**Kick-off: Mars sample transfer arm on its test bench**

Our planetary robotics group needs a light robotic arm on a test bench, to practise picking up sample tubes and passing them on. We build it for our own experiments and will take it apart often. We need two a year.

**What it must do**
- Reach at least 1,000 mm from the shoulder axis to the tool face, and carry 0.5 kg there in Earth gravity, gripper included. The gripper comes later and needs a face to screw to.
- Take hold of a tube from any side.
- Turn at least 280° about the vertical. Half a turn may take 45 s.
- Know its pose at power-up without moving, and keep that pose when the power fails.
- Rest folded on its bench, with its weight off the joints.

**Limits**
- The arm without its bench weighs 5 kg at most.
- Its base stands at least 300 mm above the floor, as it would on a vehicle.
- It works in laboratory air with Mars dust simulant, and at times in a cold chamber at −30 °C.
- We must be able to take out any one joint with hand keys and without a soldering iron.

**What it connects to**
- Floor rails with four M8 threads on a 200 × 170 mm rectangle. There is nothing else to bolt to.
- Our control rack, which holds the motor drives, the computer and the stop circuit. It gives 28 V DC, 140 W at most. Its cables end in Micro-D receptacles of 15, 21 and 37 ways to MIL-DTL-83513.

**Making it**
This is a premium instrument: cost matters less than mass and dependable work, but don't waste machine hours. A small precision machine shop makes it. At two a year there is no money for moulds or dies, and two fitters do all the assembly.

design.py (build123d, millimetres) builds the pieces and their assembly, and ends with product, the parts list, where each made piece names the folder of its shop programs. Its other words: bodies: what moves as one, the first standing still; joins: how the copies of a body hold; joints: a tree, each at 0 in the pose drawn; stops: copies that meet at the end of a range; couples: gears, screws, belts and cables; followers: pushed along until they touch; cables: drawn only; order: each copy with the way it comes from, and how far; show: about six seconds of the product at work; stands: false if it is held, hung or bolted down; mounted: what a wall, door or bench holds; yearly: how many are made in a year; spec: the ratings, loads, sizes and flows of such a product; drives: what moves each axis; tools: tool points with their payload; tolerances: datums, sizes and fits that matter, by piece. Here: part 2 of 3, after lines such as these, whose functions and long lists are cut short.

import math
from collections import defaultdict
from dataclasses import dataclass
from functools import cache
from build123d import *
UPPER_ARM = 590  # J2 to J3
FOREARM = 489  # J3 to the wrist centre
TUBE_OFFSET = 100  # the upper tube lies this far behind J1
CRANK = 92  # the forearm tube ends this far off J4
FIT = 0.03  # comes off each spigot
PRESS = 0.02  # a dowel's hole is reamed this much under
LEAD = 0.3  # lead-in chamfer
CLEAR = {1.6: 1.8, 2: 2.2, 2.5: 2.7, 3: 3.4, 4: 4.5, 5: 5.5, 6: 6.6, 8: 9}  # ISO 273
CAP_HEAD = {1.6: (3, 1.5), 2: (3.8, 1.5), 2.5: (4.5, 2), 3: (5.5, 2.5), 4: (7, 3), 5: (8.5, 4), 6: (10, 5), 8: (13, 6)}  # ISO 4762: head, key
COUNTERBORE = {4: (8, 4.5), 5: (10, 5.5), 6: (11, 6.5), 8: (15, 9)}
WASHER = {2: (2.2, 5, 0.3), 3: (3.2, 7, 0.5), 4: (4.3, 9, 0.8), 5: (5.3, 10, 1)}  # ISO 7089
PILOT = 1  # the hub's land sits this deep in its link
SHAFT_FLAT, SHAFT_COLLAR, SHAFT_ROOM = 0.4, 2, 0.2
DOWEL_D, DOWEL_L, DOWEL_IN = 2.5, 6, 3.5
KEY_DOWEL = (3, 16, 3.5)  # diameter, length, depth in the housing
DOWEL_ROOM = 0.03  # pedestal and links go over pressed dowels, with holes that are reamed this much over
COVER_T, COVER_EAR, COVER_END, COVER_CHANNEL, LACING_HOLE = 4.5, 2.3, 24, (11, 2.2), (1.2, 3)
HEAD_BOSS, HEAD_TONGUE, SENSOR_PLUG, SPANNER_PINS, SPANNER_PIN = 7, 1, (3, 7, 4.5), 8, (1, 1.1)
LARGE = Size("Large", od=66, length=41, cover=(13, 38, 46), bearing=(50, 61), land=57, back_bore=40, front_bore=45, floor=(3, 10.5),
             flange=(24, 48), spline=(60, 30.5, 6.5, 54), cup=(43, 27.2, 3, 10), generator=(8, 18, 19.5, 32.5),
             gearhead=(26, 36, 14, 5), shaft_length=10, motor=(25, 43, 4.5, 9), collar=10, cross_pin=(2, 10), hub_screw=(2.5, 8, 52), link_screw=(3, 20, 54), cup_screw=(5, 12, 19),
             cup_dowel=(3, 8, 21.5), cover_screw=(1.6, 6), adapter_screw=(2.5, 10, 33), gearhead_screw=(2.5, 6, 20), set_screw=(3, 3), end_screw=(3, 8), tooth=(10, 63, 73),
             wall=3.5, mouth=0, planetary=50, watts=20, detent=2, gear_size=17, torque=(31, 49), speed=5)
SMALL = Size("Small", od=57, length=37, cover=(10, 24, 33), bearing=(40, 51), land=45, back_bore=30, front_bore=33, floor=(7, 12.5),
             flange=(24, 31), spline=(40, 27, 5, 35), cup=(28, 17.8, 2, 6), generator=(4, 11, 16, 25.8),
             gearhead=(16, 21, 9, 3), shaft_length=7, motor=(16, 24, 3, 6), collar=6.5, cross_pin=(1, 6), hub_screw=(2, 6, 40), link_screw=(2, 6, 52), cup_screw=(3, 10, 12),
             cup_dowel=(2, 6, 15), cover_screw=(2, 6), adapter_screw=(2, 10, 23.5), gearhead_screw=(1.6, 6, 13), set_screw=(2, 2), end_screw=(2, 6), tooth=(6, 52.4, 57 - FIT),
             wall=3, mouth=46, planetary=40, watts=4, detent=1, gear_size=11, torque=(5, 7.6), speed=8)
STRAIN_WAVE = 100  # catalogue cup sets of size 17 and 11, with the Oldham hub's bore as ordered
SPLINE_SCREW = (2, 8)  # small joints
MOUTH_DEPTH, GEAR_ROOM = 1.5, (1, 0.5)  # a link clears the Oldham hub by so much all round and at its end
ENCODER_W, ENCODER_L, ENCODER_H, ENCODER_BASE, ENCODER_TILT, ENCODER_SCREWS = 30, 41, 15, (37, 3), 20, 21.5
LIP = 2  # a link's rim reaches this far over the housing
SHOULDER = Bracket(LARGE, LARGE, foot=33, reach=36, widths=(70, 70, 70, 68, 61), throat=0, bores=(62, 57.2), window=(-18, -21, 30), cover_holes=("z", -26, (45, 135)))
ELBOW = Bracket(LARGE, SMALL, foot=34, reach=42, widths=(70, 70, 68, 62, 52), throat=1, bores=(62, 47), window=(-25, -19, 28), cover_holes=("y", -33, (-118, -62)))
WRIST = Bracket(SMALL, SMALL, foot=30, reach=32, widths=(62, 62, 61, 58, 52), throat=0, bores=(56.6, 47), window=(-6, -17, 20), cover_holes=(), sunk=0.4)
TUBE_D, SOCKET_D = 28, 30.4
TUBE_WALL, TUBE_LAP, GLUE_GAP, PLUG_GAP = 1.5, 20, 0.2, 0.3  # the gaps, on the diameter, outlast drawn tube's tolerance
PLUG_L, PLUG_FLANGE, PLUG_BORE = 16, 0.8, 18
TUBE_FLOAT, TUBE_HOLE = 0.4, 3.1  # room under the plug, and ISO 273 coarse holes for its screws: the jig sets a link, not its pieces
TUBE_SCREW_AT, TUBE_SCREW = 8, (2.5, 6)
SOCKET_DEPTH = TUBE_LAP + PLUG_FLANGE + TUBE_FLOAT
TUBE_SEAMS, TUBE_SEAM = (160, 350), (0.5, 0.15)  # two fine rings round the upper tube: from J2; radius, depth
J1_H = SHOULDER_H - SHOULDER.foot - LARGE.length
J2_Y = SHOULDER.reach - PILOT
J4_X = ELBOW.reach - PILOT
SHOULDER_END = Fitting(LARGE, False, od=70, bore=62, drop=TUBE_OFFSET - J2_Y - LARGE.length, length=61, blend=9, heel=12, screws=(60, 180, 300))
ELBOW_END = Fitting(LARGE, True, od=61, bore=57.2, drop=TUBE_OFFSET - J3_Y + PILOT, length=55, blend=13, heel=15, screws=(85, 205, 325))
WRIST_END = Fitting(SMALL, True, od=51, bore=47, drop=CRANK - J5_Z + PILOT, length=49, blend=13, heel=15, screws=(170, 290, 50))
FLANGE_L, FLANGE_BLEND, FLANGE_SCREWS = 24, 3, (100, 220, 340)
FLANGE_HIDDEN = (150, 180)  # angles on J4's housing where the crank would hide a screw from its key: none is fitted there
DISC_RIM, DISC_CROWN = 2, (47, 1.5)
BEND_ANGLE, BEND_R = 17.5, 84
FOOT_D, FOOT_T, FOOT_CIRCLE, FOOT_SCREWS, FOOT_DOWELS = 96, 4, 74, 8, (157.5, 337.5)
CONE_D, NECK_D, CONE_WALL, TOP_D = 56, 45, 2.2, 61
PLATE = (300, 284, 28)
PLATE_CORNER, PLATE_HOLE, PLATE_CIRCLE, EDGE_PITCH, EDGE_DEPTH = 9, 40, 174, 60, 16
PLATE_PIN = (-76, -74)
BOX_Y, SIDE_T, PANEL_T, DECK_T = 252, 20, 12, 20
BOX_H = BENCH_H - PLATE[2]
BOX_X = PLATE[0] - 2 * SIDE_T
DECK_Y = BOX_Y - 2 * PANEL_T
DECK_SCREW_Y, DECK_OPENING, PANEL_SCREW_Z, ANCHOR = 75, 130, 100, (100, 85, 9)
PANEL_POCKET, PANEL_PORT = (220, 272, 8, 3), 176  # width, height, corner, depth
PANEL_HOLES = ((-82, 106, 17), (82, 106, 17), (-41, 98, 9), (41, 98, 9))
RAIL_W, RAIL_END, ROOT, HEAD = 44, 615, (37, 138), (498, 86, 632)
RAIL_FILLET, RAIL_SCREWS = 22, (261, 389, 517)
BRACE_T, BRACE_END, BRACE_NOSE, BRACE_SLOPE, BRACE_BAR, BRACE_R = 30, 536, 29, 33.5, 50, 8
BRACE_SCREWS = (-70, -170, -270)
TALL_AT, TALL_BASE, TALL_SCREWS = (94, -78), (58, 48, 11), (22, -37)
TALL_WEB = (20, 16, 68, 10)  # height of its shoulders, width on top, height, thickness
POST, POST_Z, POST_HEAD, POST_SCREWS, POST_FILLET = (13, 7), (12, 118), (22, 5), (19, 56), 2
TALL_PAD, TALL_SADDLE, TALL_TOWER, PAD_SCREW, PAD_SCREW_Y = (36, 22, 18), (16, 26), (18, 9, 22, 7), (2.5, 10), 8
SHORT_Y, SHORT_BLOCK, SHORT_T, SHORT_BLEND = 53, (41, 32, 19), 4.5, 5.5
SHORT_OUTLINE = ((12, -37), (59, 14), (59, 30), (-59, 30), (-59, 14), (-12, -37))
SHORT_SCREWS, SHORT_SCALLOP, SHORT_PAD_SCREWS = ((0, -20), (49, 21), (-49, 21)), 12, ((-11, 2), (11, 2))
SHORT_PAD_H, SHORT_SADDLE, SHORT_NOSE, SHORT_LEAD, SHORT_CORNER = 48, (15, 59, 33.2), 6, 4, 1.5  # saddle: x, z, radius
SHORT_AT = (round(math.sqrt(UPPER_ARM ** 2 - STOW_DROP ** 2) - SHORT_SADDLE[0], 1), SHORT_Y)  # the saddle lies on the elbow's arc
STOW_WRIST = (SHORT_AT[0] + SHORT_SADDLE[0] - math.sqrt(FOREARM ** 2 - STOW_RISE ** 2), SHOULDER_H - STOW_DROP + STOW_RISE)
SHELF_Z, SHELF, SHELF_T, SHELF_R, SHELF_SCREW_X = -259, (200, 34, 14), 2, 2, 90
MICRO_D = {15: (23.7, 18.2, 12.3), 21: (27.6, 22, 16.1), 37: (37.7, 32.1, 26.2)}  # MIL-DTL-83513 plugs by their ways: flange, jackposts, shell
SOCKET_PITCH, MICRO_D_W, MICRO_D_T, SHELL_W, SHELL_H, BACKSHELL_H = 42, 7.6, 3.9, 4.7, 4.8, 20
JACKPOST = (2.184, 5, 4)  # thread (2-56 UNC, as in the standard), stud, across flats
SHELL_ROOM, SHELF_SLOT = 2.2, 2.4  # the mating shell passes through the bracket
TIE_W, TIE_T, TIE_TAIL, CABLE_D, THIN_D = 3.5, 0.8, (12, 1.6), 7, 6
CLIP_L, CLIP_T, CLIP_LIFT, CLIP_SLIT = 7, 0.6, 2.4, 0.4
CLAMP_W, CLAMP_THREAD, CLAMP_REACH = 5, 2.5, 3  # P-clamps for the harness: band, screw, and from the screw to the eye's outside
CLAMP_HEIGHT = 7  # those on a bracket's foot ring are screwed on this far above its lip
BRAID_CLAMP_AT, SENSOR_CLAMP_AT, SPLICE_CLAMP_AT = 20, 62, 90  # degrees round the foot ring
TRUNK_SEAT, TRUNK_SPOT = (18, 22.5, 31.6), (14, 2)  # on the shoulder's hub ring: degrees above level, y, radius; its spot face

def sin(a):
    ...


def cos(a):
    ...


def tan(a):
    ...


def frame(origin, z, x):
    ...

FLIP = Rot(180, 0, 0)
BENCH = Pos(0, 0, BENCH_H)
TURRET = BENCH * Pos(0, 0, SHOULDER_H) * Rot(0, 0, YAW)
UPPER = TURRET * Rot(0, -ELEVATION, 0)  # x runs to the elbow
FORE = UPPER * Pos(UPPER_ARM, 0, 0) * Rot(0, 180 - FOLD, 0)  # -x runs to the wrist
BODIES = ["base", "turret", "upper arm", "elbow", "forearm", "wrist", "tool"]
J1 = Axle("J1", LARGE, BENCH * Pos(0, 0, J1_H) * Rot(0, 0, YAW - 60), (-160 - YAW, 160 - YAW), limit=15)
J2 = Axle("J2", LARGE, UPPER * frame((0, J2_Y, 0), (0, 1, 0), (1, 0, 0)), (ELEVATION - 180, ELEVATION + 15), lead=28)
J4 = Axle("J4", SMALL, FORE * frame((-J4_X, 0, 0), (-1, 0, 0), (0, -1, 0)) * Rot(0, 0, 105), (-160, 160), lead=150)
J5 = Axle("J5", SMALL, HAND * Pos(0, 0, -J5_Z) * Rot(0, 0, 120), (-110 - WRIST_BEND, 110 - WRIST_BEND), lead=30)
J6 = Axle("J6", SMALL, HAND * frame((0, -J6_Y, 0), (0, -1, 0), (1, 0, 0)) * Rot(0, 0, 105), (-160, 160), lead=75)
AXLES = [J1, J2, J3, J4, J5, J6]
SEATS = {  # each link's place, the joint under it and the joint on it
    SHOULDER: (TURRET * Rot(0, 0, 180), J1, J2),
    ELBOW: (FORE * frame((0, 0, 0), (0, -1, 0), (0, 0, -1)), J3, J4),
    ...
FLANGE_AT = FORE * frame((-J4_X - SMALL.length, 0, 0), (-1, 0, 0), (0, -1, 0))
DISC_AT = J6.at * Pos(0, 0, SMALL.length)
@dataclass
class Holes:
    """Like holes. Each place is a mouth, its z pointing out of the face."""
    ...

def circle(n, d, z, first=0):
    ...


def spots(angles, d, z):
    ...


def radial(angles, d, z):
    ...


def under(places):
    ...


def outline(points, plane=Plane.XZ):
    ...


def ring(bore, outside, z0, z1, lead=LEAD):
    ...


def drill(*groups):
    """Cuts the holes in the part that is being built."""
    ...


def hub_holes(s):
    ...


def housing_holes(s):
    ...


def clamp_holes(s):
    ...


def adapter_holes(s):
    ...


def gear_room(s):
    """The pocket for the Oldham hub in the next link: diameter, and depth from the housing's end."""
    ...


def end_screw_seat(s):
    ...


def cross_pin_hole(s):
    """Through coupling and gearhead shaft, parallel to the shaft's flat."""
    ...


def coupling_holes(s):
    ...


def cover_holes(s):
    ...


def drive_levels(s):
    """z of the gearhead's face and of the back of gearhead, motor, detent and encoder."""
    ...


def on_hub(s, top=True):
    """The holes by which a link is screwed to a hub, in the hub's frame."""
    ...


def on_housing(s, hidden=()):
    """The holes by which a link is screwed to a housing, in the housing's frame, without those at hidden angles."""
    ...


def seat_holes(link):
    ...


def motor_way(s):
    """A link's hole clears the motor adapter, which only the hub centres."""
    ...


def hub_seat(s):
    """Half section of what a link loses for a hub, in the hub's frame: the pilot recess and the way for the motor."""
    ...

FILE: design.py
def housing_seat(s):
    """Half section of what a link loses for a housing, from the housing's end."""
    room, depth = gear_room(s)
    return [(0, depth), (room / 2, depth), (room / 2, 0), (s.od / 2, 0), (s.od / 2, LEAD - LIP), (s.od / 2 + LEAD, -LIP), (0, -LIP)]


def pedestal_radius(z):
    return CONE_D / 2 + (NECK_D - CONE_D) / 2 * (z - FOOT_T) / (J1_H - LARGE.wall - 4 - FOOT_T)


def pedestal_profile():
    top, neck, bore = J1_H - LARGE.wall, J1_H - LARGE.wall - 4, LARGE.back_bore / 2
    return [(CONE_D / 2 - CONE_WALL, 0, LEAD), (FOOT_D / 2, 0, LEAD), (FOOT_D / 2, FOOT_T, 0.4), (CONE_D / 2, FOOT_T), (NECK_D / 2, neck), (NECK_D / 2, top),
            (TOP_D / 2, top, LEAD), (TOP_D / 2, J1_H + PILOT, LEAD), (LARGE.land / 2, J1_H + PILOT, LEAD), (LARGE.land / 2, J1_H), (motor_way(LARGE) / 2, J1_H, LEAD), (motor_way(LARGE) / 2, top + LEAD), (bore, top - LEAD), (bore, neck), (CONE_D / 2 - CONE_WALL, FOOT_T)]


def pedestal_holes():
    return [Holes("bench screws", circle(FOOT_SCREWS, FOOT_CIRCLE, FOOT_T), CLEAR[4], FOOT_T), Holes("bench dowels", spots(FOOT_DOWELS, FOOT_CIRCLE, FOOT_T), 4 + DOWEL_ROOM, FOOT_T, "ream"),
            *[h.seen_from(BENCH, J1.hub) for h in on_hub(LARGE)]]


@cache
def make_pedestal():
    with BuildPart() as pedestal:
        revolve(outline(pedestal_profile()), Axis.Z)
        drill(*pedestal_holes())
    return pedestal.part


def bracket_sections(b):
    """Ellipses fanned about the inner corner, from the foot ring round to the hub ring."""
    z0, ra, rb = 2 - b.foot, b.widths[0] / 2, b.widths[-1] / 2
    for k, width in enumerate(b.widths):
        t, angle = k / 4, 22.5 * k
        straight, curved = Vector(0, -ra + (ra - b.reach) * t, z0 + (-rb - z0) * t), Vector(0, (b.reach - ra) * cos(angle) - b.reach, z0 + (-rb - z0) * sin(angle))
        inner = curved if b.throat else straight
        outer = Vector(0, (b.reach + ra) * cos(angle) - b.reach, z0 + (rb - z0) * sin(angle))
        plane = Plane((inner + outer) / 2, x_dir=(1, 0, 0), z_dir=Vector(1, 0, 0).cross(outer - inner))
        with BuildSketch(plane) as section:
            Circle(width / 2) if k in (0, 4) else Ellipse(width / 2, (outer - inner).length / 2)
        yield section.sketch.face()


def hub_screw_seat(b):
    """From a bracket's centre to the face under the heads of the hub's screws."""
    return b.reach - PILOT - b.beyond.wall + b.sunk


def spare_holes(b):
    """For the screws of a dust cap that isn't fitted."""
    if not b.cover_holes:
        return []
    axis, level, angles = b.cover_holes
    places = radial(angles, b.widths[0], level) if axis == "z" else [Rot(-90, 0, 0) * p for p in radial(angles, 66, level)]
    return [Holes("dust cap", places, 1.6, 6 if axis == "z" else 11)]


def foot_seat(b, angle):
    """Where a P-clamp lies on a bracket's foot ring: z points out, and x toward the lip."""
    return radial([angle], b.widths[0], CLAMP_HEIGHT - LIP - b.foot)[0]


def trunk_seat():
    """Where the trunk's P-clamp lies on the shoulder bracket: z points out, and x away from the hub."""
    angle, y, r = TRUNK_SEAT
    return Rot(0, -angle, 0) * frame((r, -y, 0), (1, 0, 0), (0, 1, 0))


def clamp_screw_holes(b):
    angles = {SHOULDER: (BRAID_CLAMP_AT, SENSOR_CLAMP_AT), ELBOW: (SPLICE_CLAMP_AT,)}.get(b)
    return [Holes("cable clamps", [foot_seat(b, a) for a in angles], CLAMP_THREAD, (b.widths[0] - b.bores[0]) / 2 + 0.1, "tap")] if angles else []


def trunk_clamp_hole():
    return Holes("trunk clamp", [trunk_seat() * Pos(0, 0, TRUNK_SPOT[1])], CLAMP_THREAD, TRUNK_SPOT[1] + TRUNK_SEAT[2] - SHOULDER.bores[1] / 2 + 0.1, "tap", counterbore=TRUNK_SPOT)


@cache
def make_bracket(b):
    y, z, corner = b.window
    with BuildPart() as bracket:
        loft(list(bracket_sections(b)))
        with BuildSketch(Plane.XY.offset(-b.foot - LIP)):
            Circle(b.widths[0] / 2)
        extrude(amount=LIP + 2)
        with BuildSketch(Plane.XY.offset(b.below.wall - b.foot)):
            Circle(b.bores[0] / 2)
        extrude(amount=2 * b.foot + 10, mode=Mode.SUBTRACT)
        with BuildSketch(Plane.XZ.offset(hub_screw_seat(b))):
            Circle(b.bores[1] / 2)
        extrude(amount=-2 * b.reach - 10, mode=Mode.SUBTRACT)
        with BuildSketch(Plane.YZ):
            with Locations((y, z)):
                RectangleRounded(120, 120, corner, align=Align.MIN)
        extrude(amount=b.widths[0], both=True, mode=Mode.SUBTRACT)
        revolve(outline([(r, h - b.foot) for r, h in housing_seat(b.below)]), Axis.Z, mode=Mode.SUBTRACT)
        revolve(outline([(r, PILOT - b.reach - h) for r, h in hub_seat(b.beyond)], Plane.XY), Axis.Y, mode=Mode.SUBTRACT)
        drill(*seat_holes(b), *spare_holes(b), *clamp_screw_holes(b))
        if b is SHOULDER:
            drill(trunk_clamp_hole())
    return bracket.part


def socket_frame(f):
    """At the socket's mouth, z pointing along the tube."""
    return frame((f.length, 0, -f.drop), (1, 0, 0), (0, 0, 1))


def cross_holes(mouth, angles, d, depth, plug=False):
    """For the three screws that cross socket and tube into the plug, where they enter at the diameter d."""
    places = [mouth * p for p in radial(angles, d, -TUBE_SCREW_AT)]
    return Holes("tube screws", places, TUBE_SCREW[0], depth, "tap") if plug else Holes("tube screws", places, TUBE_HOLE, depth)


def fitting_holes(f):
    return [*seat_holes(f), cross_holes(socket_frame(f), f.screws, SOCKET_D, 2)]


@cache
def make_fitting(f):
    r, top, bottom = f.od / 2, 0 if f.on_hub else LIP, -f.drop - SOCKET_D / 2 - 0.2
    floor = -f.size.wall - (PILOT if f.on_hub else 0)
    with BuildPart() as fitting:
        with Locations((0, 0, -f.drop)):
            Cylinder(r, 80, rotation=(0, 0, 180))
        with BuildSketch(Plane((0, 0, -f.drop), x_dir=(0, 0, -1), z_dir=(1, 0, 0))):
            Circle(SOCKET_D / 2)
        extrude(amount=f.length)
        fillet(fitting.edges().filter_by(GeomType.BSPLINE), f.blend)
        extrude(outline([(-r - 1, top), (f.length + 1, top), (f.length + 1, bottom), (r - 4, bottom), (-r - 1, -f.heel)]), f.od, both=True, mode=Mode.INTERSECT)
        with BuildSketch(Plane.XY.offset(floor)):
            Circle(f.bore / 2)
        extrude(amount=bottom, mode=Mode.SUBTRACT)
        seat = [(x, h - PILOT) for x, h in hub_seat(f.size)] if f.on_hub else [(x, -h) for x, h in housing_seat(f.size)]
        revolve(outline(seat), Axis.Z, mode=Mode.SUBTRACT)
        socket = (TUBE_D + GLUE_GAP) / 2
        revolve(outline([(f.bore / 4, 0), (f.bore / 4, PLUG_BORE / 2), (f.length - SOCKET_DEPTH, PLUG_BORE / 2), (f.length - SOCKET_DEPTH, socket), (f.length - LEAD, socket),
                         (f.length, socket + LEAD), (f.length, 0)], Plane.XY.offset(-f.drop)), Axis((0, 0, -f.drop), (1, 0, 0)), mode=Mode.SUBTRACT)
        drill(*fitting_holes(f))
    return fitting.part


def cap_underside():
    """What forearm flange and end disc share: the spigot in the housing's mouth and the pocket for the Oldham hub."""
    (room, depth), spigot = gear_room(SMALL), (SMALL.mouth - FIT) / 2
    return [(0, depth), (room / 2, depth), (room / 2, 0.2 - MOUTH_DEPTH), (spigot, 0.2 - MOUTH_DEPTH, LEAD), (spigot, 0), (SMALL.od / 2, 0, LEAD)]


def flange_profile():
    socket, blend = (TUBE_D + GLUE_GAP) / 2, [(SOCKET_D / 2 + FLANGE_BLEND, SMALL.wall), (SOCKET_D / 2, SMALL.wall + FLANGE_BLEND)]
    floor = FLANGE_L - SOCKET_DEPTH
    return [*cap_underside(), (SMALL.od / 2, SMALL.wall, LEAD), *blend, (SOCKET_D / 2, FLANGE_L, LEAD), (socket, FLANGE_L, LEAD), (socket, floor), (0, floor)]


FLANGE_MOUTH = Pos(0, 0, FLANGE_L)


def flange_holes():
    return [*[h.seen_from(FLANGE_AT, J4.at) for h in on_housing(SMALL, FLANGE_HIDDEN)], cross_holes(FLANGE_MOUTH, FLANGE_SCREWS, SOCKET_D, 2)]


@cache
def make_forearm_flange():
    with BuildPart() as flange:
        revolve(outline(flange_profile()), Axis.Z)
        drill(*flange_holes())
    return flange.part


def disc_profile():
    crown, top = DISC_CROWN[0] / 2, DISC_RIM + DISC_CROWN[1]
    return [*cap_underside(), (SMALL.od / 2, DISC_RIM, LEAD), (crown, DISC_RIM), (crown, top, 0.6), (0, top)]


def disc_holes():
    return [Holes(h.name, h.places, h.d, DISC_RIM) for h in (h.seen_from(DISC_AT, J6.at) for h in on_housing(SMALL))]


@cache
def make_end_disc():
    """Closes J6 where the gripper would be screwed on."""
    with BuildPart() as disc:
        revolve(outline(disc_profile()), Axis.Z)
        drill(*disc_holes())
    return disc.part


# Each socket's mouth in the product, with the angles of its screws
UPPER_SOCKETS = [(SEATS[f][0] * socket_frame(f), f.screws) for f in (SHOULDER_END, ELBOW_END)]
FORE_SOCKETS = [(FLANGE_AT * FLANGE_MOUTH, FLANGE_SCREWS), (SEATS[WRIST_END][0] * socket_frame(WRIST_END), WRIST_END.screws)]
UPPER_TUBE_START, UPPER_TUBE_L = SHOULDER_END.length - TUBE_LAP, UPPER_ARM - SHOULDER_END.length - ELBOW_END.length + 2 * TUBE_LAP
UPPER_TUBE_AT = UPPER * Pos(UPPER_TUBE_START, TUBE_OFFSET, 0)
FORE_TUBE_START = J4_X + SMALL.length + FLANGE_L - TUBE_LAP
FORE_TUBE_AT = FORE * Pos(-FORE_TUBE_START, 0, 0)
FORE_TUBE_RUN = FOREARM - WRIST_END.length + TUBE_LAP - FORE_TUBE_START
CRANK_SLANT = (CRANK - 2 * BEND_R * (1 - cos(BEND_ANGLE))) / sin(BEND_ANGLE)
CRANK_LEAD = (FORE_TUBE_RUN - 2 * BEND_R * sin(BEND_ANGLE) - CRANK_SLANT * cos(BEND_ANGLE)) / 2


def tube_holes(at, sockets):
    return [cross_holes(at.inverse() * mouth, angles, TUBE_D, TUBE_WALL + 0.4) for mouth, angles in sockets]


@cache
def make_upper_tube():
    with BuildPart() as tube:
        with BuildSketch(Plane.YZ):
            Circle(TUBE_D / 2)
            Circle(TUBE_D / 2 - TUBE_WALL, mode=Mode.SUBTRACT)
        extrude(amount=UPPER_TUBE_L)
        with BuildSketch():
            with Locations(*[(x - UPPER_TUBE_START, TUBE_D / 2 + TUBE_SEAM[0] - TUBE_SEAM[1]) for x in TUBE_SEAMS]):
                Circle(TUBE_SEAM[0])
        revolve(axis=Axis.X, mode=Mode.SUBTRACT)
        drill(*tube_holes(UPPER_TUBE_AT, UPPER_SOCKETS))
    return tube.part


@cache
def make_forearm_tube():
    corner = CRANK_LEAD + BEND_R * tan(BEND_ANGLE / 2)
    with BuildPart() as tube:
        with BuildLine(Plane.XZ) as path:
            FilletPolyline((0, 0), (-corner, 0), (corner - FORE_TUBE_RUN, -CRANK), (-FORE_TUBE_RUN, -CRANK), radius=BEND_R)
        with BuildSketch(Plane.YZ):
            Circle(TUBE_D / 2)
            Circle(TUBE_D / 2 - TUBE_WALL, mode=Mode.SUBTRACT)
        sweep(path=path.wire())
        drill(*tube_holes(FORE_TUBE_AT, FORE_SOCKETS))
    return tube.part


def plug_profile():
    """z = 0 is the tube's end."""
    bore, spigot, flange = PLUG_BORE / 2, (TUBE_D - PLUG_GAP) / 2 - TUBE_WALL, (TUBE_D - GLUE_GAP) / 2
    return [(bore, -PLUG_FLANGE, LEAD), (flange, -PLUG_FLANGE, LEAD), (flange, 0), (spigot, 0), (spigot, PLUG_L, 0.5), (bore, PLUG_L, LEAD)]


def plug_holes():
    d = TUBE_D - 2 * TUBE_WALL
    return cross_holes(Pos(0, 0, TUBE_LAP), (0, 120, 240), d, (d - PLUG_BORE) / 2 + 0.3, plug=True)


@cache
def make_tube_plug():
    """Bonded into each tube end, up to its flange. It holds the socket's three screws, which back up the bond"""
    with BuildPart() as plug:
        revolve(outline(plug_profile()), Axis.Z)
        drill(plug_holes())
    return plug.part


# ---------------------------------------------------------------- bench
def facing(way, *points):
    return [Location(Plane(p, z_dir=way)) for p in points]


def sunk(name, places, thread, depth):
    return Holes(name, places, CLEAR[thread], depth, counterbore=COUNTERBORE[thread])


def tapped(name, places, thread, depth):
    return Holes(name, places, thread, depth, "tap", False)


UP, DOWN, RIGHT, LEFT, FRONT, BACK = (0, 0, 1), (0, 0, -1), (1, 0, 0), (-1, 0, 0), (0, -1, 0), (0, 1, 0)
ROOT_SCREWS = (EDGE_PITCH, 2 * EDGE_PITCH)
TALL_SPOTS = [(TALL_AT[0] + side * TALL_SCREWS[0], TALL_AT[1] + TALL_SCREWS[1]) for side in (-1, 1)]
SHORT_SPOTS = [(SHORT_AT[0] + x, SHORT_AT[1] + y) for x, y in SHORT_SCREWS]


def plate_holes():
    x, y, t = PLATE[0] / 2, PLATE[1] / 2, PLATE[2]
    row = [EDGE_PITCH * k for k in range(-2, 3)]
    edges = [*facing(FRONT, *[(v, -y, -t / 2) for v in row]), *facing(BACK, *[(v, y, -t / 2) for v in row]),
             *facing(LEFT, *[(-x, v, -t / 2) for v in row]), *facing(RIGHT, *[(x, v, -t / 2) for v in ROOT_SCREWS])]
    return [sunk("deck screws", circle(6, PLATE_CIRCLE, 0), 8, t), tapped("pedestal screws", circle(FOOT_SCREWS, FOOT_CIRCLE, 0), 4, 10),
            Holes("dowels", spots(FOOT_DOWELS, FOOT_CIRCLE, 0) + [Pos(*PLATE_PIN)], 4 - PRESS, 8, "ream", False),
            tapped("cradle screws", [Pos(*p) for p in TALL_SPOTS], 5, 13), tapped("edge holes", edges, 8, EDGE_DEPTH)]


@cache
def make_bench_plate():
    with BuildPart() as plate:
        with BuildSketch() as plan:
            Rectangle(*PLATE[:2])
            chamfer(plan.vertices(), PLATE_CORNER)
            Circle(PLATE_HOLE / 2, mode=Mode.SUBTRACT)  # way for J1's cable
        extrude(amount=-PLATE[2])
        drill(*plate_holes())
    return plate.part


def outrigger_holes():
    return [sunk("brace screws", [Pos(x, 0) for x in RAIL_SCREWS], 8, PLATE[2]), tapped("cradle screws", [Pos(*p) for p in SHORT_SPOTS], 5, 13),
            Holes("plate screws", facing(RIGHT, *[(PLATE[0] / 2 + ROOT[0], y, -PLATE[2] / 2) for y in ROOT_SCREWS]), CLEAR[8], ROOT[0])]


@cache
def make_outrigger():
    x0, x1, y = PLATE[0] / 2, PLATE[0] / 2 + ROOT[0], RAIL_W / 2
    with BuildPart() as outrigger:
        with BuildSketch() as plan:
            add(outline([(x0, -y), (RAIL_END, -y, PLATE_CORNER), (HEAD[2], HEAD[1], 3), (HEAD[0], HEAD[1], PLATE_CORNER), (HEAD[0], y), (x1, y), (x1, ROOT[1], PLATE_CORNER), (x0, ROOT[1])], Plane.XY))
            fillet([v for v in plan.vertices() if abs(v.Y - y) < 0.01], RAIL_FILLET)
        extrude(amount=-PLATE[2])
        drill(*outrigger_holes())
    return outrigger.part


def brace_holes():
    return [tapped("outrigger screws", [Pos(x, 0, -PLATE[2]) for x in RAIL_SCREWS], 8, 19), tapped("box screws", facing(LEFT, *[(PLATE[0] / 2, 0, z) for z in BRACE_SCREWS]), 8, 19)]


@cache
def make_brace():
    x0, top, nose = PLATE[0] / 2, -PLATE[2], -PLATE[2] - BRACE_NOSE
    heel = nose - (BRACE_END - x0 - BRACE_BAR / 2) * tan(BRACE_SLOPE)
    left, rail = x0 + 40, top - BRACE_BAR
    slope = nose + BRACE_BAR / cos(BRACE_SLOPE)  # the window's slanted side passes the nose at this height
    with BuildPart() as brace:
        with BuildSketch(Plane.XZ) as side:
            add(outline([(left, rail), (BRACE_END - (slope - rail) / tan(BRACE_SLOPE), rail), (left, slope - (BRACE_END - left) * tan(BRACE_SLOPE))], Plane.XY))
            fillet(side.vertices(), BRACE_R)
        extrude(outline([(x0, top), (BRACE_END, top, 6), (BRACE_END, nose), (x0 + BRACE_BAR / 2, heel), (x0, heel)]), BRACE_T / 2, both=True)
        extrude(side.sketch, BRACE_T, both=True, mode=Mode.SUBTRACT)
        drill(*brace_holes())
    return brace.part


BOX_MIDDLE = -PLATE[2] - BOX_H / 2
DECK_Z = (BOX_H - DECK_T) / 2
PANEL_Y = (BOX_Y - PANEL_T) / 2 - 1


def side_holes():
    """The side lies flat, outer face up: x is its height, y its depth."""
    box = [Pos(a * DECK_Z, b * DECK_SCREW_Y) for a in (-1, 1) for b in (-1, 1)] + [Pos(a * PANEL_SCREW_Z, b * PANEL_Y) for a in (-1, 1) for b in (-1, 1)]
    return [sunk("box screws", box, 6, SIDE_T), Holes("brace screws", [Pos(z - BOX_MIDDLE, 0) for z in BRACE_SCREWS], CLEAR[8], SIDE_T)]


@cache
def make_box_side():
    with BuildPart() as side:
        with BuildSketch():
            Rectangle(BOX_H, BOX_Y)
        extrude(amount=-SIDE_T)
        drill(*side_holes())
    return side.part


SOCKET_Y = -SHELF[1] + 10
SOCKET_X = {ways: SOCKET_PITCH * (k - 1) for k, ways in enumerate(MICRO_D)}

def panel_holes():
    """The panel lies flat, outer face up: y is its height."""
    ends = [p for way, side in ((RIGHT, 1), (LEFT, -1)) for p in facing(way, *[(side * BOX_X / 2, y, -PANEL_T / 2) for y in (-PANEL_SCREW_Z, PANEL_SCREW_Z)])]
    return [*[Holes("port", [Pos(x, y, -PANEL_POCKET[3])], d, PANEL_T - PANEL_POCKET[3]) for x, y, d in PANEL_HOLES],
            Holes("connector bracket screws", [Pos(side * SHELF_SCREW_X, SHELF_Z - SOCKET_Y - BOX_MIDDLE, -PANEL_POCKET[3]) for side in (-1, 1)], 4, PANEL_T - PANEL_POCKET[3], "tap"), tapped("side screws", ends, 6, 14)]


@cache
def make_box_panel():
    with BuildPart() as panel:
        with BuildSketch():
            Rectangle(BOX_X, BOX_H)
            Circle(PANEL_PORT / 2, mode=Mode.SUBTRACT)
        extrude(amount=-PANEL_T)
        with BuildSketch():
            RectangleRounded(*PANEL_POCKET[:3])
        extrude(amount=-PANEL_POCKET[3], mode=Mode.SUBTRACT)
        drill(*panel_holes())
    return panel.part


def deck_holes():
    ends = [p for way, side in ((RIGHT, 1), (LEFT, -1)) for p in facing(way, *[(side * BOX_X / 2, y, -DECK_T / 2) for y in (-DECK_SCREW_Y, DECK_SCREW_Y)])]
    return [Holes("bench plate screws", circle(6, PLATE_CIRCLE, 0), 8, DECK_T, "tap"), tapped("side screws", ends, 6, 14),
            Holes("anchor bolts", [Pos(a * ANCHOR[0], b * ANCHOR[1]) for a in (-1, 1) for b in (-1, 1)], ANCHOR[2], DECK_T)]


@cache
def make_box_deck():
    """Top and bottom of the box"""
    with BuildPart() as deck:
        with BuildSketch():
            Rectangle(BOX_X, DECK_Y - 2.4)
            Circle(DECK_OPENING / 2, mode=Mode.SUBTRACT)
        extrude(amount=-DECK_T)
        drill(*deck_holes())
    return deck.part


def tall_foot_holes():
    """The foot's origin is the middle of its lower back edge."""
    return [sunk("bench screws", [Pos(side * TALL_SCREWS[0], TALL_SCREWS[1], TALL_BASE[2]) for side in (-1, 1)], 5, TALL_BASE[2]),
            Holes("post screws", facing(BACK, *[(0, 0, z) for z in POST_SCREWS]), CLEAR[4], TALL_WEB[3])]


@cache
def make_tall_foot():
    wide, (shoulder, narrow, top, t) = TALL_BASE[0], TALL_WEB
    with BuildPart() as foot:
        Box(*TALL_BASE, align=(Align.CENTER, Align.MAX, Align.MIN))
        extrude(outline([(-wide / 2, 0), (wide / 2, 0), (wide / 2, shoulder), (narrow / 2, top), (-narrow / 2, top), (-wide / 2, shoulder)]), t, dir=FRONT)
        drill(*tall_foot_holes())
    return foot.part


def post_holes():
    return [Holes("foot screws", facing(FRONT, *[(0, -POST[1] / 2, z) for z in POST_SCREWS]), 4, POST[1], "tap"),
            Holes("pad screws", [Pos(0, side * PAD_SCREW_Y, POST_Z[1]) for side in (-1, 1)], CLEAR[PAD_SCREW[0]], POST_HEAD[1])]


@cache
def make_tall_post():
    y, head, (z0, z1), neck = POST[1] / 2, POST_HEAD[0] / 2, POST_Z, POST_Z[1] - POST_HEAD[1]
    with BuildPart() as post:
        with BuildSketch(Plane.YZ) as side:
            add(outline([(-y, z0), (y, z0), (y, neck), (head, neck), (head, z1), (-head, z1), (-head, neck), (-y, neck)], Plane.XY))
            fillet([v for v in side.vertices() if abs(v.Y - neck) < 0.01 and abs(v.X) < head - 1], POST_FILLET)
        extrude(amount=POST[0] / 2, both=True)
        drill(*post_holes())
    return post.part


def tall_pad_holes():
    return [tapped("screws", facing(DOWN, *[(0, side * PAD_SCREW_Y, 0) for side in (-1, 1)]), PAD_SCREW[0], PAD_SCREW[1] - POST_HEAD[1] + 1)]


@cache
def make_tall_pad():
    """A saddle with a tower behind it. The stowed wrist fitting lies in a shallow seat in the tower's top."""
    (w, depth, h), (radius, centre), (foot, crown, tower, thick) = TALL_PAD, TALL_SADDLE, TALL_TOWER
    with BuildPart() as pad:
        extrude(outline([(-w / 2, 0), (w / 2, 0), (w / 2, h, 4), (-w / 2, h, 4)]), depth / 2, both=True)
        with BuildSketch(Plane.XZ):
            with Locations((0, centre)):
                Circle(radius)
        extrude(amount=depth, both=True, mode=Mode.SUBTRACT)
        extrude(outline([(-foot / 2, centre - radius - 3), (foot / 2, centre - radius - 3), (crown / 2, tower), (-crown / 2, tower)], Plane.XZ.offset(-depth / 2)), thick, dir=FRONT)
        with BuildSketch(Plane.XZ):
            with Locations((STOW_WRIST[0] - TALL_AT[0], STOW_WRIST[1] - POST_Z[1])):
                Circle(WRIST_END.od / 2)
        extrude(amount=depth, both=True, mode=Mode.SUBTRACT)
        drill(*tall_pad_holes())
    return pad.part


def short_foot_holes():
    return [Holes("outrigger screws", [Pos(x, y, SHORT_T) for x, y in SHORT_SCREWS], CLEAR[5], SHORT_T),
            sunk("pad screws", facing(DOWN, *[(x, y, 0) for x, y in SHORT_PAD_SCREWS]), 4, SHORT_BLOCK[2])]


@cache
def make_short_foot():
    (w, depth, h), r = SHORT_BLOCK, SHORT_BLEND
    with BuildPart() as foot:
        for plane, across, mode in ((Plane.XZ, w, Mode.ADD), (Plane.YZ, depth, Mode.INTERSECT)):
            with BuildSketch(plane):
                Rectangle(across + 2 * r, h, align=(Align.CENTER, Align.MIN))
                with Locations((-across / 2 - 20, SHORT_T + 20), (across / 2 + 20, SHORT_T + 20)):
                    RectangleRounded(40, 40, r, mode=Mode.SUBTRACT)  # blends all round the block
            extrude(amount=w, both=True, mode=mode)
        extrude(outline(SHORT_OUTLINE, Plane.XY), SHORT_T, dir=UP)
        extrude(outline(SHORT_OUTLINE, Plane.XY), h, dir=UP, mode=Mode.INTERSECT)
        with Locations((*SHORT_SCREWS[0], SHORT_T)):
            Cylinder(SHORT_SCALLOP / 2, h, align=(Align.CENTER, Align.CENTER, Align.MIN), mode=Mode.SUBTRACT)  # room for the front screw
        drill(*short_foot_holes())
    return foot.part


def short_pad_holes():
    return [tapped("screws", facing(DOWN, *[(x, y, 0) for x, y in SHORT_PAD_SCREWS]), 4, 13)]


@cache
def make_short_pad():
    """The stowed elbow's housing lies in its saddle; the chamfer in front leads the elbow bracket's lip past."""
    (w, depth, _), (x, z, r) = SHORT_BLOCK, SHORT_SADDLE
    with BuildPart() as pad:
        with BuildSketch(Plane.XZ) as side:
            Rectangle(w, SHORT_PAD_H, align=(Align.CENTER, Align.MIN))
            chamfer(side.vertices().group_by(Axis.X)[0].sort_by(Axis.Y)[-1], SHORT_CORNER)
            with Locations((x, z)):
                Circle(r, mode=Mode.SUBTRACT)
            fillet(side.vertices().group_by(Axis.X)[-1].sort_by(Axis.Y)[-1], SHORT_NOSE)
        extrude(amount=depth / 2, both=True)
        with Locations(Plane((x, -depth / 2, z), z_dir=BACK)):
            Cone(r + SHORT_LEAD, r - SHORT_LEAD, 2 * SHORT_LEAD, align=(Align.CENTER, Align.CENTER, Align.MIN), mode=Mode.SUBTRACT)
        with Locations(SHORT_SCREWS[0]):
            Cylinder(SHORT_SCALLOP / 2, SHORT_PAD_H, align=(Align.CENTER, Align.CENTER, Align.MIN), mode=Mode.SUBTRACT)  # way for the key
        drill(*short_pad_holes())
    return pad.part


def shelf_holes():
    return Holes("panel screws", under([Pos(side * SHELF_SCREW_X, SOCKET_Y, -SHELF_T) for side in (-1, 1)]), CLEAR[4], SHELF_T)


@cache
def make_connector_bracket():
    """A strip across the box's port, stiffened by a flange. Its back, on z = 0, lies on the panel, and the three connectors face forward"""
    (w, depth, leg), t, r = SHELF, SHELF_T, SHELF_R
    with BuildPart() as bracket:
        with BuildSketch(Plane.YZ):
            RectangleRounded(200, 200, r + t, align=Align.MAX)
            with Locations((-t, -t)):
                RectangleRounded(200, 200, r, align=Align.MAX, mode=Mode.SUBTRACT)
            Rectangle(depth, leg + r + t, align=Align.MAX, mode=Mode.INTERSECT)
        extrude(amount=w / 2, both=True)
        with BuildSketch():
            for ways, (_, posts, shell) in MICRO_D.items():
                with Locations((SOCKET_X[ways], SOCKET_Y)):
                    Rectangle(shell + SHELL_ROOM, SHELL_W + SHELL_ROOM)
                    Rectangle(posts + SHELF_SLOT, SHELF_SLOT)
        extrude(amount=-t, mode=Mode.SUBTRACT)
        drill(shelf_holes())
    return bracket.part


# ---------------------------------------------------------------- standard and bought parts
@cache
def make_screw(d, length, button=False):
    """ISO 4762 cap screw or ISO 7380 button head screw."""
    (head, key), tip = CAP_HEAD[d], 0.12 * d
    crown = [(0.94 * d, 0), (0.94 * d, 0.2 * d), (0.7 * d, 0.45 * d), (0.4 * d, 0.56 * d), (0, 0.56 * d)] if button else [(head / 2, 0), (head / 2, d, 0.1 * d), (0, d)]
    with BuildPart() as screw:
        revolve(outline([(0, -length), (d / 2, -length, tip), (d / 2, 0), *crown]), Axis.Z)
        with BuildSketch(Plane.XY.offset(crown[-1][1])):
            RegularPolygon((0.6 * d if button else key) / 2, 6, major_radius=False)
        extrude(amount=-0.55 * crown[-1][1], mode=Mode.SUBTRACT)
    return screw.part


@cache
def make_pan_screw(d, length):
    """ISO 7045, with a cross recess."""
    with BuildPart() as screw:
        revolve(outline([(0, -length), (d / 2, -length, 0.12 * d), (d / 2, 0), (d, 0), (d, 0.36 * d), (0.6 * d, 0.8 * d), (0, 0.8 * d)]), Axis.Z)
        with BuildSketch(Plane.XY.offset(0.8 * d)):
            Rectangle(d, d / 5)
            Rectangle(d / 5, d)
        extrude(amount=-0.45 * d, mode=Mode.SUBTRACT)
    return screw.part


@cache
def make_set_screw(d, length):
    with BuildPart() as screw:
        revolve(outline([(0, -length), (d / 2, -length, 0.12 * d), (d / 2, 0), (0, 0)]), Axis.Z)
        with BuildSketch():
            RegularPolygon(0.23 * d, 6, major_radius=False)
        extrude(amount=-0.39 * length, mode=Mode.SUBTRACT)
    return screw.part


@cache
def make_washer(d):
    bore, outside, t = WASHER[d]
    with BuildPart() as washer:
        with BuildSketch():
            Circle(outside / 2)
            Circle(bore / 2, mode=Mode.SUBTRACT)
        extrude(amount=t)
    return washer.part


@cache
def make_dowel(d, length):
    """ISO 8734, hardened."""
    with BuildPart() as dowel:
        revolve(outline([(0, 0), (d / 2, 0, d / 10), (d / 2, length, d / 10), (0, length)]), Axis.Z)
    return dowel.part


@cache
def make_spring_pin(d, length):
    """ISO 8752, slotted, as it sits in its hole."""
    with BuildPart() as pin:
        revolve(outline(ring(0.6 * d, d + PRESS, 0, length, d / 15)), Axis.Z)
        Box(d, d / 10, length, align=(Align.MIN, Align.CENTER, Align.MIN), mode=Mode.SUBTRACT)
    return pin.part


@cache
def make_earth_lug():
    """Insulated M4 ring terminal; its barrel points along x."""
    bore, outside, t = WASHER[4]
    with BuildPart() as lug:
        with BuildSketch():
            Circle(outside / 2 - 0.5)
            Rectangle(8, 3.6, align=(Align.MIN, Align.CENTER))
            Circle(bore / 2, mode=Mode.SUBTRACT)
        extrude(amount=t)
        with BuildSketch(Plane.YZ.offset(6)):
            with Locations((0, 2.4)):
                Circle(2.3)
        extrude(amount=10)
    return lug.part


def jackpost_holes(ways):
    return Holes("jackposts", under(circle(2, MICRO_D[ways][1], 0)), JACKPOST[0], MICRO_D_T, "tap")


@cache
def make_connector(ways):
    """A Micro-D with its backshell. The three differ in size, so each of the rack's cables fits only its own."""
    length, _, shell = MICRO_D[ways]
    with BuildPart() as connector:
        Box(length, MICRO_D_W, MICRO_D_T, align=(Align.CENTER, Align.CENTER, Align.MIN))
        Box(shell, SHELL_W, SHELL_H, align=(Align.CENTER, Align.CENTER, Align.MAX))
        extrude(outline([(-shell / 2, 1), (shell / 2, 1), (shell / 2, 12), (5, BACKSHELL_H), (-5, BACKSHELL_H), (-shell / 2, 12)]), MICRO_D_W / 2 + 0.5, both=True)
        drill(jackpost_holes(ways))
    return connector.part


@cache
def make_jackpost():
    """Holds a connector to the bracket and takes the jackscrew of its mate; it ends level with the shell."""
    (d, stud, flats), height = JACKPOST, SHELL_H - SHELF_T
    with BuildPart() as post:
        with BuildSketch():
            RegularPolygon(flats / 2, 6, major_radius=False, rotation=30)
        extrude(amount=height)
        Cylinder(d / 2, stud, align=(Align.CENTER, Align.CENTER, Align.MAX))
        drill(Holes("jackscrew", [Pos(0, 0, height)], d, d, through=False))
    return post.part


def belt(circles, grow):
    """The outline of a band drawn tight round circles (x, y, r), which are listed anticlockwise."""
    tangents = []
    for (x0, y0, r0), (x1, y1, r1) in zip(circles, circles[1:] + circles[:1]):
        angle = math.degrees(math.atan2(y1 - y0, x1 - x0) - math.acos((r0 - r1) / math.hypot(x1 - x0, y1 - y0)))
        tangents.append([(x + (r + grow) * cos(angle), y + (r + grow) * sin(angle)) for x, y, r in ((x0, y0, r0), (x1, y1, r1))])
    with BuildSketch() as band:
        with BuildLine():
            for (a, b), (c, _) in zip(tangents, tangents[1:] + tangents[:1]):
                TangentArc(b, c, tangent=Line(a, b) % 1)
        make_face()
    return band.sketch


@cache
def make_tie(d, cables, cable_d, head=180, tails=()):
    """A cable tie round a diameter and the cables that lie on it. The angles are those of the cables, of its head, and of the loose ends about the head."""
    r = (d + cable_d) / 2
    circles = [(0, 0, d / 2), *[(r * cos(a), r * sin(a), cable_d / 2) for a in cables]]
    with BuildPart() as tie:
        extrude(belt(circles, TIE_T), TIE_W / 2, both=True)
        with Locations(radial([head], d + 0.2, 0)):
            Box(TIE_W + 1, 4.5, 2.6, align=(Align.CENTER, Align.CENTER, Align.MIN))
            for angle in tails:
                with Locations(Pos(0, 0, 1) * Rot(0, 0, angle)):
                    Box(*TIE_TAIL, TIE_T, align=(Align.MIN, Align.CENTER, Align.MIN))
        extrude(belt(circles, 0), TIE_W, both=True, mode=Mode.SUBTRACT)
    return tie.part


def clip_eye(od, cable_d, slant):
    """Where a clip on a housing holds its cable: z runs along the cable, so many degrees off the housing's axis."""
    return Pos((od + cable_d) / 2 + CLIP_LIFT, 0, 0) * Rot(slant, 0, 0)


@cache
def make_clip(od, cable_d, slant):
    """Bonded to a joint's housing, it takes the pull of a loop off the plugs beyond it. Its latch opens at the slit, and lets the harness out"""
    with BuildPart() as clip:
        with BuildSketch(Plane(clip_eye(od, cable_d, slant))):
            Circle(cable_d / 2 + CLIP_T)
            with Locations((-cable_d / 2, 0)):
                Rectangle(2 * CLIP_LIFT, cable_d + 3, align=(Align.MAX, Align.CENTER))
            Circle(cable_d / 2, mode=Mode.SUBTRACT)
            Rectangle(cable_d, CLIP_SLIT, align=(Align.MIN, Align.CENTER), mode=Mode.SUBTRACT)
        extrude(amount=CLIP_L / 2, both=True)
        Cylinder(od / 2, 30, mode=Mode.SUBTRACT)
    return clip.part


def clamp_eye(eye, lift):
    """Where a P-clamp holds its cable: z runs along the cable."""
    return Pos(CLAMP_REACH + CLIP_T + eye / 2, 0, lift + CLIP_T + eye / 2) * Rot(-90, 0, 0)


@cache
def make_p_clamp(eye, lift):
    """Screwed to a bracket, on a spacer if it has a lift. It ends a moving loop, so that no pull reaches cores and plugs"""
    with BuildPart() as clamp:
        with BuildSketch(Plane.XZ):
            with Locations((-CLAMP_REACH, lift)):
                Rectangle(2 * CLAMP_REACH + CLIP_T + eye / 2, 2 * CLIP_T, align=Align.MIN)
            with Locations((CLAMP_REACH + CLIP_T + eye / 2, lift + CLIP_T + eye / 2)):
                Circle(eye / 2 + CLIP_T)
                Circle(eye / 2, mode=Mode.SUBTRACT)
        extrude(amount=CLAMP_W / 2, both=True)
        if lift:
            Cylinder(CLAMP_W / 2 - 0.1, lift, align=(Align.CENTER, Align.CENTER, Align.MIN))
        drill(Holes("screw", [Pos(0, 0, lift + 2 * CLIP_T)], CLEAR[CLAMP_THREAD], lift + 2 * CLIP_T))
    return clamp.part


@cache
def make_wrap(bore, outside, length):
    """White tape wound round a branch or a splice."""
    with BuildPart() as wrap:
        revolve(outline([(bore / 2, -length / 2), (outside / 2, -length / 2, 0.7), (outside / 2, length / 2, 0.7), (bore / 2, length / 2)]), Axis.Z)
    return wrap.part


@cache
def make_tape(w, depth):
    with BuildPart() as tape:
        Box(w, depth, 0.2, align=(Align.CENTER, Align.CENTER, Align.MIN))
    return tape.part


# ---------------------------------------------------------------- where everything goes, and in what order
PLACES, MEMBERS = defaultdict(list), {body: [] for body in BODIES}
JOINS, JOINTS, COUPLES, STOPS, FOLLOWERS, DRIVES, ORDER = [], [], [], [], [], [], []


def point(at, *p):
    return [round(v, 4) for v in (at * Pos(*p)).position]


def way(at, v=UP):
    return [round(c, 6) for c in (at * Pos(*v)).position - at.position]


def put(piece, body, *places):
    """Places copies of a piece on a body, and gives their names."""
    first = len(PLACES[piece]) + 1
    PLACES[piece] += places
    names = [f"{piece}-{first + k}" for k in range(len(places))]
    MEMBERS.setdefault(body, []).extend(names)
    return names


def step(names, at, v, travel):
    return {"put": names, "from": way(at, v), "travel": travel}


def one_way(piece, body, places, travel):
    """Steps for copies that each go in along their own z; those that are parallel go in together."""
    sets = defaultdict(list)
    for p in places:
        sets[tuple(round(c, 3) + 0 for c in way(p))].append(p)
    return [step(put(piece, body, *same), same[0], UP, travel) for same in sets.values()]


def screws(size, body, at, places, lift=0, kind="Screw"):
    """Screws in holes of the piece that stands at "at"; their heads bear "lift" above the mouths."""
    return one_way(f"{kind} M{size[0]}x{size[1]}", body, [at * p * Pos(0, 0, lift) for p in places], size[1] + 2)


def through(size, body, at, holes):
    """Screws whose heads bear at the far end of the holes."""
    return screws(size, body, at, holes.from_behind().places)


def in_counterbore(size, at, holes):
    return screws(size, "base", at, holes.places, -holes.counterbore[1])


def dowels(d, length, body, at, holes, host, depth=None):
    steps_in = one_way(f"Dowel {d}x{length}", body, [at * p * Pos(0, 0, 0.2 - (depth or holes.depth)) for p in holes.places], length)
    JOINS.extend([name, host, "glue" if holes.d > d else "press"] for s in steps_in for name in s["put"])
    return steps_in


def build_joint(j):
    """One joint, built aside: first its gearmotor with coupling and adapter, then hub, seal, bearing, housing and gear."""
    s, k, hub, at = j.size, AXLES.index(j), j.hub, j.at
    fixed, output, shaft, rotor_body, ring_body = BODIES[k], BODIES[k + 1], f"{j.name} input", f"{j.name} rotor", f"{j.name} stop"

    def part(piece, body, place):
        return put(f"{s.name} {piece}", body, place)

    gearhead, carrier, stator = part("gearhead", fixed, hub), part("gearhead output", shaft, hub), part("motor stator", fixed, hub)
    rotor = part("motor rotor long" if j is J2 else "motor rotor", rotor_body, hub)
    tail = part("detent", fixed, encoder_clock(j)) + ([] if j is J2 else part("encoder", fixed, hub))
    heater, head = part("heater", fixed, hub * Rot(0, 0, -j.lead)), part("sensor head", output, at)
    set_screw = [hub * p * Pos(0, 0, s.gearhead[3] / 2 - SHAFT_FLAT + s.set_screw[1] - s.collar / 2) for p in coupling_holes(s)[2].places]
    coupling, pin_at = part("coupling", shaft, hub), hub * cross_pin_hole(s).places[0] * Pos(0, 0, -(s.collar + s.cross_pin[1]) / 2)
    cross_pin = put("Spring pin {}x{}".format(*s.cross_pin), shaft, pin_at)
    ORDER.append({"group": f"{j.name} gearmotor", "steps": [
        {"put": gearhead + carrier + stator + rotor + tail}, {"put": heater, "in_place": "wound"}, step(coupling, hub, UP, 10), step(cross_pin, pin_at, UP, 12),
        *one_way("Set screw M{}x{}".format(*s.set_screw), shaft, set_screw, 6), step(part("motor adapter", fixed, hub), hub, UP, 45),
        *through(s.gearhead_screw, fixed, hub, adapter_holes(s)[1])]})
    seal_ring, nut = part("seal ring", output, at), part("bearing nut", fixed, hub)
    ORDER.append({"group": f"{j.name} seal", "steps": [{"put": seal_ring}, step(part("lip seal", output, at), at, UP, 5)]})

    core, housing, scale, plug = part("hub", fixed, hub), part(j.housing, output, at), part("sensor ring", fixed, hub), put("Sensor plug", output, sensor_socket(j))
    stop_ring = part(f"stop ring {j.span}", ring_body if j.lost else fixed, hub)
    cup, spline, generator = part("flexspline", fixed, hub), part("circular spline", output, at), part("wave generator", shaft, hub)
    tip, (pin, pin_length, _) = Pos(0, 0, end_screw_seat(s)), s.cup_dowel
    ORDER.append({"group": j.name, "steps": [
        {"put": core}, *dowels(DOWEL_D, DOWEL_L, fixed, hub, hub_holes(s)[1], core[0]),
        *dowels(pin, pin_length, fixed, hub, hub_holes(s)[4].from_behind(), core[0], pin_length - s.cup[2] + 0.4),
        step([f"@{j.name} seal"], at, UP, 20), step(part("bearing inner", fixed, hub) + part("bearing outer", output, at), at, UP, 20),
        step(nut, at, UP, 12), step(scale, at, UP, 8), step(housing, at, UP, 30), step(stop_ring, at, DOWN, 10),
        step([f"@{j.name} gearmotor"], at, DOWN, 45), *screws(s.adapter_screw, fixed, hub, adapter_holes(s)[0].places),
        step(cup, at, UP, 35), step(part("flexspline clamp", fixed, hub), at, UP, 30), *screws(s.cup_screw, fixed, hub, clamp_holes(s)[0].places),
        *([] if s.mouth else dowels(*KEY_DOWEL[:2], output, at, housing_holes(s)[1], housing[0])), step(spline, at, UP, 15),
        *(screws(SPLINE_SCREW, output, at, housing_holes(s)[1].places, s.spline[2]) if s.mouth else [step(part("spline spacer", output, at), at, UP, 10)]),
        step(generator, at, UP, 20), *one_way(f"Washer M{s.end_screw[0]}", shaft, [hub * tip], 10), *screws(s.end_screw, shaft, hub, [tip], WASHER[s.end_screw[0]][2]),
        step(head, at, RIGHT, 12), step(part("sensor cover", output, at), at, RIGHT, 15), *screws(s.cover_screw, output, at, cover_holes(s)[0].places, kind="Pan screw"),
        step(plug, at, RIGHT, 8)]})
    JOINS.extend([a[0], b[0], "glue"] for a, b in ((heater, gearhead), (scale, core), (head, housing), (plug, head)))  # silicone round the head's boss seals its hole
    JOINS.extend([[nut[0], core[0], "stake"], [seal_ring[0], housing[0], "stake"], [cross_pin[0], coupling[0], "press"]])

    axis = {"type": "hinge", "on": fixed, "at": point(at, 0, 0, 0), "axis": way(at)}
    JOINTS.extend([{"name": j.name, "moves": output, "range": list(j.travel), **axis}, {"name": shaft, "moves": shaft, **axis}, {"name": rotor_body, "moves": rotor_body, **axis}])
    if j.lost:  # a fixed lobe would leave too little of the turn
        JOINTS.append({"name": ring_body, "moves": ring_body, "range": [-j.lost, j.lost], **axis})
        STOPS.extend({"joint": ring_body, "at": end, "between": stop_ring + core} for end in (-j.lost, j.lost))
        FOLLOWERS.append({"joint": ring_body, "between": stop_ring + housing, "pushed": True})
    COUPLES.extend([{"follows": shaft, "drive": j.name, "ratio": STRAIN_WAVE + 1, "between": generator + spline, "unit": True},
                    {"follows": rotor_body, "drive": shaft, "ratio": s.planetary, "between": rotor + carrier, "unit": True}])
    DRIVES.append({"joint": j.name, "by": stator + rotor, "rated": min(s.torque[0], j.limit), "peak": min(s.torque[1], j.limit),
                   "speed": s.speed, "brake": True})  # the shorted winding slows the rotor, and a passive detent holds it; J2 still needs a spring-applied brake besides
    return tail[-1]


def sensor_socket(j):
    """On the sensor head's tongue, its mouth toward the output."""
    return j.at * Pos(j.size.od / 2 + HEAD_TONGUE + SENSOR_PLUG[0] / 2, 0, COVER_END)


def encoder_clock(j):
    """J2's optical encoder points up and a little to the left; the other tails are clocked with their hubs."""
    return TURRET * frame((0, J2_Y, 0), BACK, LEFT) * Rot(0, 0, -ENCODER_TILT) if j is J2 else j.hub


def fasten_joint(j, group):
    """The joint goes on its link, motor first, and is screwed from behind."""
    fasten = screws(j.size.hub_screw, BODIES[AXLES.index(j)], j.hub, on_hub(j.size)[0].from_behind().places, -WRIST.sunk if j is J6 else 0)
    if j is J1:  # these go in sideways under the pedestal's top flange, and are tightened with the short arm of a key
        fasten = [{"put": [name], "path": [[0, 0, -9], [30 * v for v in way(j.hub * p, RIGHT)]]} for name, p in zip(fasten[0]["put"], on_hub(LARGE)[0].places)]
    elif j is J5:
        fasten[0]["travel"] = 70
    ORDER.extend([step([f"@{group}"], j.at, UP, 110), *fasten])


def mount_joint(j):
    tail = build_joint(j)
    fasten_joint(j, j.name)
    return tail


def link_steps(names, j, thickness=None):
    """The next link goes on the joint's output."""
    s = j.size
    places = [p for h in on_housing(s, FLANGE_HIDDEN if j is J4 else ()) if h.kind == "drill" for p in under(h.places)]
    return [step(names, j.at, UP, 15), *screws(s.link_screw, BODIES[AXLES.index(j) + 1], j.at, places, thickness or s.wall)]


def mount_link(piece, at, j, thickness=None):
    ORDER.extend(link_steps(put(piece, BODIES[AXLES.index(j) + 1], at), j, thickness))


def bond_tube(piece, at, body, sockets, near, far_piece, far):
    """The tube gets its plugs, each clocked by its own screws while the glue sets. It is then bonded into both sockets in a jig that holds the link's two joint faces.
    No pin or shoulder ties it there: it floats 0.4 mm along and half a degree across in each socket. The screws go in loose, and are tightened after the cure."""
    tube, plugs = put(piece, body, at), [put("Tube plug", body, mouth * Pos(0, 0, -TUBE_LAP) * Rot(0, 0, angles[0])) for mouth, angles in sockets]
    fitting, holes = put(far_piece, body, SEATS[far][0]), [cross_holes(mouth, angles, SOCKET_D, TUBE_SCREW[1]) for mouth, angles in sockets]
    ORDER.append({"group": piece, "steps": [{"put": tube}, *[step(plug, mouth, DOWN, 25) for plug, (mouth, _) in zip(plugs, sockets)]]})
    JOINS.extend([tube[0], other, "glue"] for other in (near[0], fitting[0], plugs[0][0], plugs[1][0]))
    return [step([f"@{piece}"], sockets[0][0], UP, 25), step(fitting, sockets[1][0], DOWN, 25),
            *[s for h in holes for s in screws(TUBE_SCREW, body, Pos(), h.places, kind="Button screw")]]


def mount_upper_arm():
    """It is bonded aside, with both fittings' faces on the jig, and goes onto J2 as one."""
    near = put("Shoulder fitting", "upper arm", SEATS[SHOULDER_END][0])
    bonding = bond_tube("Upper tube", UPPER_TUBE_AT, "upper arm", UPPER_SOCKETS, near, "Elbow fitting", ELBOW_END)
    ORDER.extend([{"group": "upper link", "steps": [{"put": near}, *bonding]}, *link_steps(["@upper link"], J2)])


def mount_forearm():
    """It is bonded aside like the upper arm, and then screwed to J4. No screw sits behind the crank, so a key can part the two again."""
    tail, near = build_joint(J4), put("Forearm flange", "forearm", FLANGE_AT)
    bonding = bond_tube("Forearm tube", FORE_TUBE_AT, "forearm", FORE_SOCKETS, near, "Wrist fitting", WRIST_END)
    ORDER.extend([{"group": "forearm link", "steps": [{"put": near}, *bonding]},
                  {"group": "J4 with forearm", "steps": [{"put": ["@J4"]}, *link_steps(["@forearm link"], J4)]}])
    fasten_joint(J4, "J4 with forearm")
    return tail


CONNECTORS = {15: "Base connector", 21: "Shoulder connector", 37: "Connector"}


def build_bench():
    box = BENCH * Pos(0, 0, BOX_MIDDLE)
    sides = [box * frame((side * PLATE[0] / 2, 0, 0), (side, 0, 0), UP) for side in (1, -1)]
    panels = [box * frame((0, side * (PANEL_Y + PANEL_T / 2), 0), (0, side, 0), (-side, 0, 0)) for side in (-1, 1)]
    decks = [box * Pos(0, 0, side * DECK_Z + DECK_T / 2) for side in (-1, 1)]
    tall, short, shelf = BENCH * Pos(*TALL_AT), BENCH * Pos(*SHORT_AT), BENCH * frame((0, PANEL_POCKET[3] - PANEL_Y - PANEL_T / 2, SHELF_Z), BACK, RIGHT)
    post = tall * Pos(0, -TALL_WEB[3] - POST[1] / 2, 0)
    shelf_screws = [shelf * p for p in shelf_holes().places]
    sockets = {ways: shelf * Pos(x, SOCKET_Y, 0) for ways, x in SOCKET_X.items()}
    plate = put("Bench plate", "base", BENCH)
    ORDER.extend([
        {"group": "right side", "steps": [{"put": put("Box side", "base", sides[0])}, step(put("Brace", "base", BENCH), BENCH, RIGHT, 20), *through((8, 35), "base", sides[0], side_holes()[1])]},
        {"group": "tall cradle", "steps": [
            {"put": put("Tall cradle post", "base", post)}, step(put("Tall cradle pad", "base", post * Pos(0, 0, POST_Z[1])), BENCH, UP, 10), *through(PAD_SCREW, "base", post, post_holes()[1]),
            step(put("Tall cradle foot", "base", tall), BENCH, BACK, 50), *screws((4, 16), "base", tall, tall_foot_holes()[1].places)]},
        {"group": "short cradle", "steps": [
            {"put": put("Short cradle foot", "base", short)}, step(put("Short cradle pad", "base", short * Pos(0, 0, SHORT_BLOCK[2])), BENCH, UP, 10), *in_counterbore((4, 25), short, short_foot_holes()[1])]},
        {"group": "connectors", "steps": [
            {"put": put("Connector bracket", "base", shelf)}, *[step(put(CONNECTORS[ways], "base", at), at, UP, 10) for ways, at in sockets.items()],
            *one_way("Jackpost", "base", [at * p * Pos(0, 0, SHELF_T) for ways, at in sockets.items() for p in jackpost_holes(ways).places], 8)]},
        {"put": put("Box deck", "base", decks[0])}, step(["@right side"], BENCH, RIGHT, 20), step(put("Box deck", "base", decks[1]), BENCH, LEFT, 20),
        *[step(put("Box panel", "base", at), at, UP, 20) for at in panels], step(put("Box side", "base", sides[1]), BENCH, LEFT, 20),
        *[s for at in sides for s in in_counterbore((6, 25), at, side_holes()[0])],
        step(plate, BENCH, UP, 20), *in_counterbore((8, 35), BENCH, plate_holes()[0]), *dowels(4, 12, "base", BENCH, plate_holes()[2], plate[0]),
        step(put("Outrigger", "base", BENCH), BENCH, UP, 40), *screws((8, 50), "base", BENCH, outrigger_holes()[2].places), *in_counterbore((8, 35), BENCH, outrigger_holes()[0]),
        step(["@short cradle"], BENCH, UP, 10), *one_way("Washer M5", "base", [short * p for p in short_foot_holes()[0].places], 70),
        *screws((5, 16), "base", short, short_foot_holes()[0].places, WASHER[5][2]),
        step(["@connectors"], BENCH, FRONT, 30), *one_way("Washer M4", "base", shelf_screws[:1], 40),
        *one_way("Earth lug", "base", [frame(shelf_screws[1].position, FRONT, RIGHT)], 40), *screws((4, 10), "base", Pos(), shelf_screws, WASHER[4][2])])
    feet = [BENCH * p for p in pedestal_holes()[0].places]
    front = feet.pop(6)  # the front screw holds the earth lug
    ORDER.extend([step(put("Pedestal", "base", BENCH), BENCH, UP, 10), *one_way("Washer M4", "base", feet, 10), *one_way("Earth lug", "base", [front * Rot(0, 0, 90)], 10),
                  *screws((4, 12), "base", Pos(), [front, *feet], WASHER[4][2]), step(["@tall cradle"], BENCH, UP, 10), *in_counterbore((5, 16), tall, tall_foot_holes()[0])])
    for piece, host, at in (("Plate tape", "Bench plate-1", (-123, 0)), ("Outrigger tape", "Outrigger-1", (172, 70))):
        tape = put(piece, "base", BENCH * Pos(*at))
        ORDER.append(step(tape, BENCH, UP, 5))
        JOINS.append([tape[0], host, "glue"])


ENCODER_AT = encoder_clock(J2) * Pos(0, 0, drive_levels(LARGE)[3]) * Rot(0, 180, 0)


def drive_socket(j):
    """On the back of a joint's encoder; at J2 on its other side, beside the grey plate"""
    if j is J2:
        return ENCODER_AT * frame((0, ENCODER_BASE[0] / 2 + 1.5, ENCODER_BASE[1]), DOWN, BACK)
    return j.hub * Pos(0, 0, drive_levels(j.size)[-1]) * FLIP * Rot(0, 0, j.lead)


def mount_optical_encoder():
    """Its wheel slides onto the motor's tail as its case goes onto the plate."""
    case, wheel = put("Optical encoder", "turret", ENCODER_AT), put("Code wheel", "J2 rotor", ENCODER_AT)
    ORDER.extend([step(put("Encoder base", "turret", ENCODER_AT), ENCODER_AT, UP, 20), step(case + wheel, ENCODER_AT, UP, 15),
                  *screws((1.6, 8), "turret", ENCODER_AT, circle(2, ENCODER_SCREWS, ENCODER_BASE[1] + 2))])
    JOINS.append([wheel[0], "Large motor rotor long-1", "press"])
    return case[0]
